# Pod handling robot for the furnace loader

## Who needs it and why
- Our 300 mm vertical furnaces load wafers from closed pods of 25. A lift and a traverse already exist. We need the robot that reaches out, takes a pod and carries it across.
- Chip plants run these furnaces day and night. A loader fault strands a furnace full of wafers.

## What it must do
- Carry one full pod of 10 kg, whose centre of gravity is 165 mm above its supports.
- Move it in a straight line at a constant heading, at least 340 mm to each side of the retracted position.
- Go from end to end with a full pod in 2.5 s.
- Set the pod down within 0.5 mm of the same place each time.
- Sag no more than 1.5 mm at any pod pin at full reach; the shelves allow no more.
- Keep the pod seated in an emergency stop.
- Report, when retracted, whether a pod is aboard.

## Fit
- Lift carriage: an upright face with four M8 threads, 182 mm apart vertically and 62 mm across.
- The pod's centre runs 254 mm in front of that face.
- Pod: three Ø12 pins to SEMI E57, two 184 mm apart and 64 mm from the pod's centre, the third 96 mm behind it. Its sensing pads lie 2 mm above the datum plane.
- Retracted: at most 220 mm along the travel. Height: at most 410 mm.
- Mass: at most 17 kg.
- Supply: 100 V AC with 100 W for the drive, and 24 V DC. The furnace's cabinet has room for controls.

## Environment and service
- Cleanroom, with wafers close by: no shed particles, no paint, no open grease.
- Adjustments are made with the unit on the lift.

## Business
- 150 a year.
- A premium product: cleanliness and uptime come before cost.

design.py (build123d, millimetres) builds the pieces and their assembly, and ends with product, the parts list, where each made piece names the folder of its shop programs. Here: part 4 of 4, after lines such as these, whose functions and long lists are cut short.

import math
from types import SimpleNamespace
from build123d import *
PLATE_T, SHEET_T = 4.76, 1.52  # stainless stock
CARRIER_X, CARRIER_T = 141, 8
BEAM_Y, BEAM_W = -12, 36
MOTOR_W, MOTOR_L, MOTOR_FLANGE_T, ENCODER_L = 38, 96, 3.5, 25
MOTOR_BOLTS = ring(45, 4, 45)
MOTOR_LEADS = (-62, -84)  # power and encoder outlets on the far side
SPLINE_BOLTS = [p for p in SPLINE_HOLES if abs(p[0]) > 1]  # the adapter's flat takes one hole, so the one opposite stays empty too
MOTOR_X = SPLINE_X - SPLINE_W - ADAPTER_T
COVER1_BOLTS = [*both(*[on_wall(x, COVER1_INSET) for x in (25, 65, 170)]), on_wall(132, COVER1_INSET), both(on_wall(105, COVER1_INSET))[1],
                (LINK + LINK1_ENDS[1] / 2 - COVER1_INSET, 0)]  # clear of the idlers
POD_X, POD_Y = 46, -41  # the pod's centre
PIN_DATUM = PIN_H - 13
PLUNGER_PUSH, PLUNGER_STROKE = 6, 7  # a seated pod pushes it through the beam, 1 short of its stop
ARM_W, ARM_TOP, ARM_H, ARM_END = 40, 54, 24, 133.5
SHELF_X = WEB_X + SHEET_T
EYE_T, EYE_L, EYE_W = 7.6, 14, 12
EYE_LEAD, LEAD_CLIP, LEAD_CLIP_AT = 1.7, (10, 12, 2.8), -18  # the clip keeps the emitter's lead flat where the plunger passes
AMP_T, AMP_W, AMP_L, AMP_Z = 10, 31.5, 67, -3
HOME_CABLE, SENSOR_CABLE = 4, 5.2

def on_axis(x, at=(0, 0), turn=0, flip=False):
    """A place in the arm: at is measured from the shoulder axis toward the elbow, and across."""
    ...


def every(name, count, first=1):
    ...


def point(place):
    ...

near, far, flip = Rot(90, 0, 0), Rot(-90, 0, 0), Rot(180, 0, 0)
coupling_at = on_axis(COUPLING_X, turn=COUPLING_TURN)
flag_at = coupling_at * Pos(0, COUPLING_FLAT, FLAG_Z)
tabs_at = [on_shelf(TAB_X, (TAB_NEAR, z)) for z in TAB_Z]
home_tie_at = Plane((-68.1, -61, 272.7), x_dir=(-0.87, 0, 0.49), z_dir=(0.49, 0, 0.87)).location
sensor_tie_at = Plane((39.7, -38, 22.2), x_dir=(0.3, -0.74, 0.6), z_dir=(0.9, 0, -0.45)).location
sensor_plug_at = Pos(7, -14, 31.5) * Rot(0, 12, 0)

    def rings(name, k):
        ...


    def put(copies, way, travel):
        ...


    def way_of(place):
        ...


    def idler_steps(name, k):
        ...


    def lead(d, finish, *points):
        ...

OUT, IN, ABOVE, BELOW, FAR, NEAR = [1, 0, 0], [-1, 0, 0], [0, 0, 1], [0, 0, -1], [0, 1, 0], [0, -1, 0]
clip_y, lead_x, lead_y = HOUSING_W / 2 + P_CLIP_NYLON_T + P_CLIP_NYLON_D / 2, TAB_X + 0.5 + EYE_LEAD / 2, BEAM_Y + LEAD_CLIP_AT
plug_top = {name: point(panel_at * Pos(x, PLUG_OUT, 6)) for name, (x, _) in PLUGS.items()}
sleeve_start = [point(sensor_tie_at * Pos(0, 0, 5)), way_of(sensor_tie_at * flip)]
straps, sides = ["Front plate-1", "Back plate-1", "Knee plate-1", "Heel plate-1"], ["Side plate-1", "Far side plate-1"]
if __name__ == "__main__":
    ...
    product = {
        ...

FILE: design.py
        # 120 to 1, 70% efficient: 90 degrees a second is 1800 rpm. In service the axes stand upright and the bearings carry the weight. The arm and a full pod
        # are 1.9 kg m2 at the shoulder, so 1.5 m/s2 asks 7.3 N m; at the motor they are 1.3e-4 kg m2, 26 times its rotor's, where 30 are allowed.
        # A pod tips on its pins at 3.8 m/s2. The servo drive's speed ramps keep it seated, full or empty and at any reach: 0.5 s between rest and full speed,
        # 0.35 s in an emergency stop. The controller reads them back at every start, and keeps the arm still if they differ.
        # The drive's torque limits guard the belt and what the arm runs into; at the motor and at the shoulder they are
        #   driving: 0.39 x 120 x 0.7 = 33 N m, the peak, which belt 1 bears
        #   driving with a pod: 0.2 x 120 x 0.7 = 17 N m
        #   braking and emergency stop, where the reducer's losses add: 0.08 x 120 / 0.7 = 14 N m
        "drives": [{"joint": "shoulder", "by": ["Servo motor-1", "Servo motor shaft-1"], "rated": 11, "peak": 33, "speed": 90, "brake": False}],
        "tools": [{"on": "Carrier plate-1", "at": point(on_axis(CARRIER_X + CARRIER_T + PIN_DATUM, (POD_X, POD_Y))), "payload_kg": 10}],
        # Supplies come from the furnace's cabinet, where a 5 A breaker and a contactor lie ahead of the servo drive. The stop button and the doors make the drive brake
        # on its stop ramp, and a timed safety relay opens the contactor 0.5 s later; the drive's dynamic brake, which knows no limit, is switched off.
        # A power failure does the same: a buffered supply ahead of the contactor feeds the servo drive and the stop circuit for 1 s.
        #   100 V AC, 1.6 A rated and 4.9 A peak: servo drive -> motor plug -> motor lead (U, V, W, earth; 0.5 mm2)
        #   5 V DC, 0.2 A: servo drive -> encoder plug -> encoder lead (A, B, Z, supply, screen)
        #   24 V DC, 15 mA: controller's home input -> home sensor plug -> black lead -> home sensor
        #   24 V DC, 35 mA: controller's pod input -> pod sensor plug -> grey cable -> amplifier -> emitter and receiver
        # The motor's frame is earthed by its lead; the furnace's earth wire goes between the washers of the earth screw.
        "cables": [
            lead(5, "black rubber", [point(on_axis(MOTOR_X + MOTOR_LEADS[0], (0, MOTOR_W / 2 + 3))), FAR], [[-154, clip_y, 297.5], OUT], [[-76, clip_y, 297.5], OUT], [[-61, clip_y, 297.5], OUT],
                 [[-43, 38.5, 279.5], BELOW], [[-43, 38.5, 256], BELOW], [plug_top["motor"], BELOW]),
            lead(5, "black rubber", [point(on_axis(MOTOR_X + MOTOR_LEADS[1], (0, MOTOR_W / 2 + 3))), FAR], [[-174, 41, 305], OUT], [[-76, clip_y, 302.5], OUT], [[-46, clip_y, 302.5], OUT],
                 [[-22, 41, 278], BELOW], [[-22, 41, 256], BELOW], [plug_top["encoder"], BELOW]),
            *[lead(1.2, f"{colour} plastic", [[-46.5 + 1.6 * k, -29, 303], NEAR], [-48 + 1.5 * k, -36, 304.5], [-52.5 + 1.4 * k, -45, 304 - 0.9 * k], [-55.5 + 0.8 * k, -51, 298.5 - 0.5 * k])
              for k, colour in ((-1.5, "red"), (-0.5, "white"), (0.5, "yellow"), (1.5, "black"))],
            lead(HOME_CABLE, "black rubber", [-54.7, -49.5, 300], [-57.5, -55, 294], [-60.5, -60, 286.5], point(home_tie_at), [-76, -61, 256], [-86, -56, 236.5], [-93, -47, 221.5], [-93, -37, 217],
                 [-90, -27, 221], [-88, -14, 235], [-86, 2, 243], [-78, 17, 241], [-66, 23, 228], [plug_top["home"], BELOW]),
            lead(SENSOR_CABLE, "#77797c plastic", [[SHELF_X + AMP_T / 2, BEAM_Y, ARM_TOP + AMP_Z], BELOW], [120, -12, 40], [115.5, -16, 21], [106, -28, 8], [94, -40, 2.7], [76, -42, 9], [56, -39, 15], sleeve_start),
            lead(SENSOR_CABLE, "black rubber", sleeve_start, point(sensor_tie_at), [29, -38.5, 26.5], [21.5, -35, 28]),  # the shrink sleeve on its end, clear of the stand's edge
            *[lead(1.3, f"{colour} plastic", [23, -35.7, 27.7 + 1.3 * k], [15.5, -25, 28.5 + 1.5 * k], [point(sensor_plug_at * Pos(0, 0, 4.14 * k)), [-0.98, 0, 0.2]])
              for k, colour in ((1, "black"), (0, "blue"), (-1, "brown"))],
            lead(EYE_LEAD, "black rubber", [point(tabs_at[0] * Pos(EYE_L, 3, SHEET_T + 4)), FAR], [122, -68, 196], [120, -56, 197], [119, -38, 197], [lead_x, lead_y, 186],
                 [[lead_x, lead_y, 170], BELOW], [[lead_x, lead_y, 154], BELOW], [119.5, -20, 141], [[120.5, -14, ARM_TOP + AMP_Z + AMP_L], BELOW]),
            lead(EYE_LEAD, "black rubber", [point(tabs_at[1] * Pos(EYE_L, 0, SHEET_T + 4)), FAR], [121, -64, 143], [120, -52, 136], [120, -36, 135], [[120.5, -23, ARM_TOP + AMP_Z + AMP_L], BELOW]),
        ],
        "order": [
            {"put": ["Foot plate-1"]}, put(sides, ABOVE, 20), put("End pad-1", ABOVE, 20),
            put("Front plate-1", OUT, 20), put(["Back plate-1", "Knee plate-1"], IN, 20), put("Heel plate-1", ABOVE, 20),
            put("Pad dowel-1", ABOVE, 20), put("Drive housing-1", ABOVE, 30), put(every("Pad washer", 4), BELOW, 10), put(every("Pad screw", 4), BELOW, 25),
            {"group": "arm", "steps": [
                {"put": ["Shoulder sleeve-1"]}, put("Sleeve dowel-1", IN, 15), put("Pulley dowel-1", OUT, 20),
                {"group": "shoulder hub", "steps": [{"put": ["Shoulder hub-1"]}, put(rings("Shoulder", 1), IN, 20), put("Shoulder spacer-1", OUT, 30), put(rings("Shoulder", 2), OUT, 25)]},
                put("@shoulder hub", OUT, 60), put("Shoulder lock nut-1", OUT, 30),
                put("Link 1 body-1", OUT, 30), put(every("Hub screw", 4), IN, 25),
                {"group": "elbow shaft", "steps": [{"put": ["Elbow cap-1"]}, put(every("Cap dowel", 2), OUT, 15), put("Elbow shaft-1", OUT, 15), put(every("Elbow shaft screw", 6), IN, 20), put("Elbow shim-1", OUT, 90)]},
                put("@elbow shaft", IN, 90), put(every("Cap screw", 6), IN, 20),
                {"group": "elbow hub", "steps": [{"put": ["Elbow hub-1"]}, put("Hub pulley key-1", BELOW, 5), put("Elbow hub pulley-1", IN, 30), put("Hub pulley flange-1", IN, 10),
                                                 put("Elbow dowel-1", OUT, 15)]},
                put("@elbow hub", OUT, 80), put(rings("Elbow", 1), OUT, 50), put(["Elbow inner spacer-1", "Elbow outer spacer-1"], OUT, 40), put(rings("Elbow", 2), OUT, 40),
                put("Elbow lock nut-1", OUT, 30),
                put("Shoulder pulley flange-1", OUT, 40), {"group": "fixed pulley", "steps": [{"put": ["Shoulder pulley-1"]}, put("Stop plate dowel-1", OUT, 12)]},
                put("@fixed pulley", OUT, 40), put(every("Pulley screw", 6), OUT, 40),
                {"put": ["Link 1 belt-1"], "in_place": "threaded"}, *idler_steps("Main idler", 1), *idler_steps("Main idler", 2),  # a belt is laid slack round its pulleys, and the idlers tighten it
                put("Stop plate-1", OUT, 15), put(every("Stop plate screw", 6), OUT, 20),
                {"group": "drive shaft", "steps": [{"put": ["Drive shaft-1"]}, put("Drive dowel-1", OUT, 15)]},
                put("@drive shaft", OUT, 110), put("Coupling key-2", way_of(coupling_at * Rot(0, 90, 0)), 10), put(every("Cover dowel", 2), OUT, 15),
                {"group": "link 1 cover", "steps": [{"put": ["Link 1 cover-1"]}, put(every("Stop buffer", 2), IN, 12), put("Idler lid-1", OUT, 5), put(every("Lid screw", 2), OUT, 12)]},
                put("@link 1 cover", OUT, 55), put(every("Link 1 cover screw", len(COVER1_BOLTS)), OUT, 20), put(every("Link 1 rim screw", 3), OUT, 20), put(every("Drive screw", 6), OUT, 20),
                {"group": "link 2", "steps": [
                    {"put": ["Link 2 body-1"]}, put(rings("Wrist", 1), OUT, 30), put(["Wrist inner spacer-1", "Wrist outer spacer-1"], OUT, 25), put(rings("Wrist", 2), OUT, 20),
                    put("Wrist retainer-1", OUT, 15), put(every("Retainer screw", 6), OUT, 15),
                    {"group": "wrist post", "steps": [{"put": ["Wrist post-1"]}, put("Wrist dowel-1", IN, 12), put("Carrier dowel-1", OUT, 15), put("Wrist pulley-1", IN, 35), put(every("Wrist pulley screw", 6), IN, 35),
                                                      put("Wrist pulley flange-1", IN, 15), put(every("Wrist flange screw", 6), IN, 15)]},
                    put("@wrist post", OUT, 35), put("Wrist end plate-1", IN, 15), put("End screw-2", IN, 20), *idler_steps("Idler", 1), *idler_steps("Idler", 2)]},
                put("@link 2", OUT, 40), put(every("Elbow screw", 6), OUT, 35), put("Elbow retainer-1", OUT, 30), put(every("Elbow retainer screw", 3), OUT, 30),
                put("Elbow pulley flange-1", OUT, 25), put("Elbow key-1", BELOW, 8), put("Elbow pulley-1", OUT, 25),
                {"put": ["Link 2 belt-1"], "in_place": "threaded"},  # it is laid with the idlers turned out, and tightened with the arm reached out, where their screws are clear of link 1
                put("Elbow pulley cap-1", OUT, 15), put("End screw-1", OUT, 20), put("Link 2 cover-1", OUT, 60), put(every("Link 2 cover screw", 6), OUT, 15)]},
            put("@arm", OUT, 40), put(every("Sleeve washer", 2), IN, 65), put(every("Sleeve screw", 2), IN, 75), put(every("Sleeve washer", 2, 3), IN, 8), put(every("Sleeve screw", 2, 3), IN, 18),
            {"group": "coupling", "steps": [{"put": ["Coupling-1"]}, put("Home flag-1", way_of(flag_at * far), 10), put(every("Flag screw", 2), way_of(flag_at * far), 10),
                                            put(every("Clamp screw", 2), way_of(coupling_at * Rot(0, 90, 0)), 20)]},
            put("@coupling", IN, 60),
            {"group": "reducer", "steps": [
                {"put": ["Reducer case-1"]}, put(rings("Output", 1), IN, 40), put("Ring nut-1", IN, 35),
                {"group": "output shaft", "steps": [{"put": ["Output shaft-1"]}, put(every("Flexspline dowel", 3), IN, 12), put("Flexspline-1", IN, 10), put("Clamp ring-1", IN, 30),
                                                    put(every("Flexspline screw", 6), IN, 40)]},
                put("@output shaft", IN, 55), put("Output circlip-1", OUT, 20), put("Coupling key-1", way_of(coupling_at * Rot(0, 90, 0)), 10),
                put("Reducer O-ring-2", IN, 15), put("Circular spline-1", IN, 15)]},
            put("@reducer", IN, 50),
            {"group": "motor", "steps": [
                {"put": ["Servo motor-1", "Servo motor shaft-1"]}, put(every("Encoder cover screw", 4), IN, 10),
                {"group": "adapter", "steps": [{"put": ["Motor adapter-1"]}, put("Shaft seal-1", OUT, 12), put("Reducer O-ring-1", OUT, 6)]}, put("@adapter", OUT, 35),  # the motor's key is out while the seal goes on
                *[{"put": [f"Motor screw-{k}"], "path": [[-14, 0, 0], [0, round(y, 1), round(-x, 1)]]} for k, (x, y) in enumerate(MOTOR_BOLTS, 1)],
                {"group": "wave generator", "steps": [{"put": ["Wave generator-1"]}, put("Set screw-1", NEAR, 8)]}, put("@wave generator", OUT, 25),
                put("Thrust cap-1", OUT, 12), put("Thrust cap screw-1", OUT, 12), put("Side plate gasket-1", NEAR, 10), put("Adapter side plate-1", NEAR, 10), put(every("Side plate screw", 2), NEAR, 10)]},
            put("@motor", IN, 30), put(every("Reducer screw", len(SPLINE_BOLTS)), IN, 40),
            put("Home sensor-1", NEAR, 25), put(every("Home sensor screw", 2), NEAR, 15),
            {"group": "sensor bracket", "steps": [
                {"put": ["Sensor stand-1"]}, put("Sensor arm-1", OUT, 15), put("Sensor upright-1", ABOVE, 20), put(every("Upright screw", 1), NEAR, 10), put(every("Upright screw", 1, 2), FAR, 10),
                put("Sensor base-1", BELOW, 10), put(every("Stand washer", 2), ABOVE, 4), put(every("Stand screw", 2), ABOVE, 10),
                put("Earth washer-1", ABOVE, 5), put("Earth washer-2", ABOVE, 5), put("Earth screw-1", ABOVE, 10),
                put("Sensor shelf-1", OUT, 30), put(every("Shelf screw", 2), OUT, 10), put(every("Sensor tab", 2), OUT, 10), put(every("Tab screw", 4), OUT, 10),
                put(["Beam emitter-1", "Beam receiver-1"], OUT, 10), put(every("Beam head screw", 4), OUT, 15), put("Sensor amplifier-1", OUT, 25), put(every("Amplifier screw", 2), OUT, 20),
                put("Emitter lead clip-1", OUT, 5)]},
            put("@sensor bracket", OUT, 60), put(every("Base screw", 2), ABOVE, 15),
            {"group": "carrier", "steps": [{"put": ["Carrier plate-1"]}, put(every("Pod pin", 3), OUT, 10), put(every("Pin screw", 3), IN, 15), put("Plunger-1", IN, 25), put("Plunger spring-1", IN, 25),
                                           put("Plunger guide-1", IN, 20), put(every("Guide screw", 2), OUT, 20)]},
            put("@carrier", OUT, 30), put(every("Carrier screw", 4), OUT, 20),
            put("Plug panel-1", FAR, 15), put(every("Panel screw", 2), FAR, 12), {"put": ["Home sensor plug-1", "Motor plug-1", "Encoder plug-1"], "path": [[0, 0, 19], [0, 30, 0]]},
            put("Motor lead clip-1", FAR, 10), put("Clip washer-1", FAR, 15), put("Clip screw-1", FAR, 20),
            put("Pod sensor plug-1", [0.98, 0, -0.2], 5),
            {"put": ["Home lead marker-1", "Sensor cable marker-1"], "in_place": "tied"},
        ],
        "show": [{"move": {"shoulder": -70}, "seconds": 1.3}, {"move": {"plunger": PLUNGER_PUSH}, "seconds": 0.4}, {"move": {"shoulder": 0}, "seconds": 1.3},
                 {"move": {"shoulder": 70}, "seconds": 1.3}, {"move": {"plunger": 0}, "seconds": 0.4}, {"move": {"shoulder": 0}, "seconds": 1.3}],
        "carries": [{"on": every("Pod pin", 3), "newtons": 100, "way": IN}],  # a full pod
        "stands": False,
        "mounted": ["Foot plate-1"],
        "part_of": "cassette loader of a 300 mm vertical furnace",
        "spec": {"grams": 14500, "volts": 100, "watts": 100},
    }
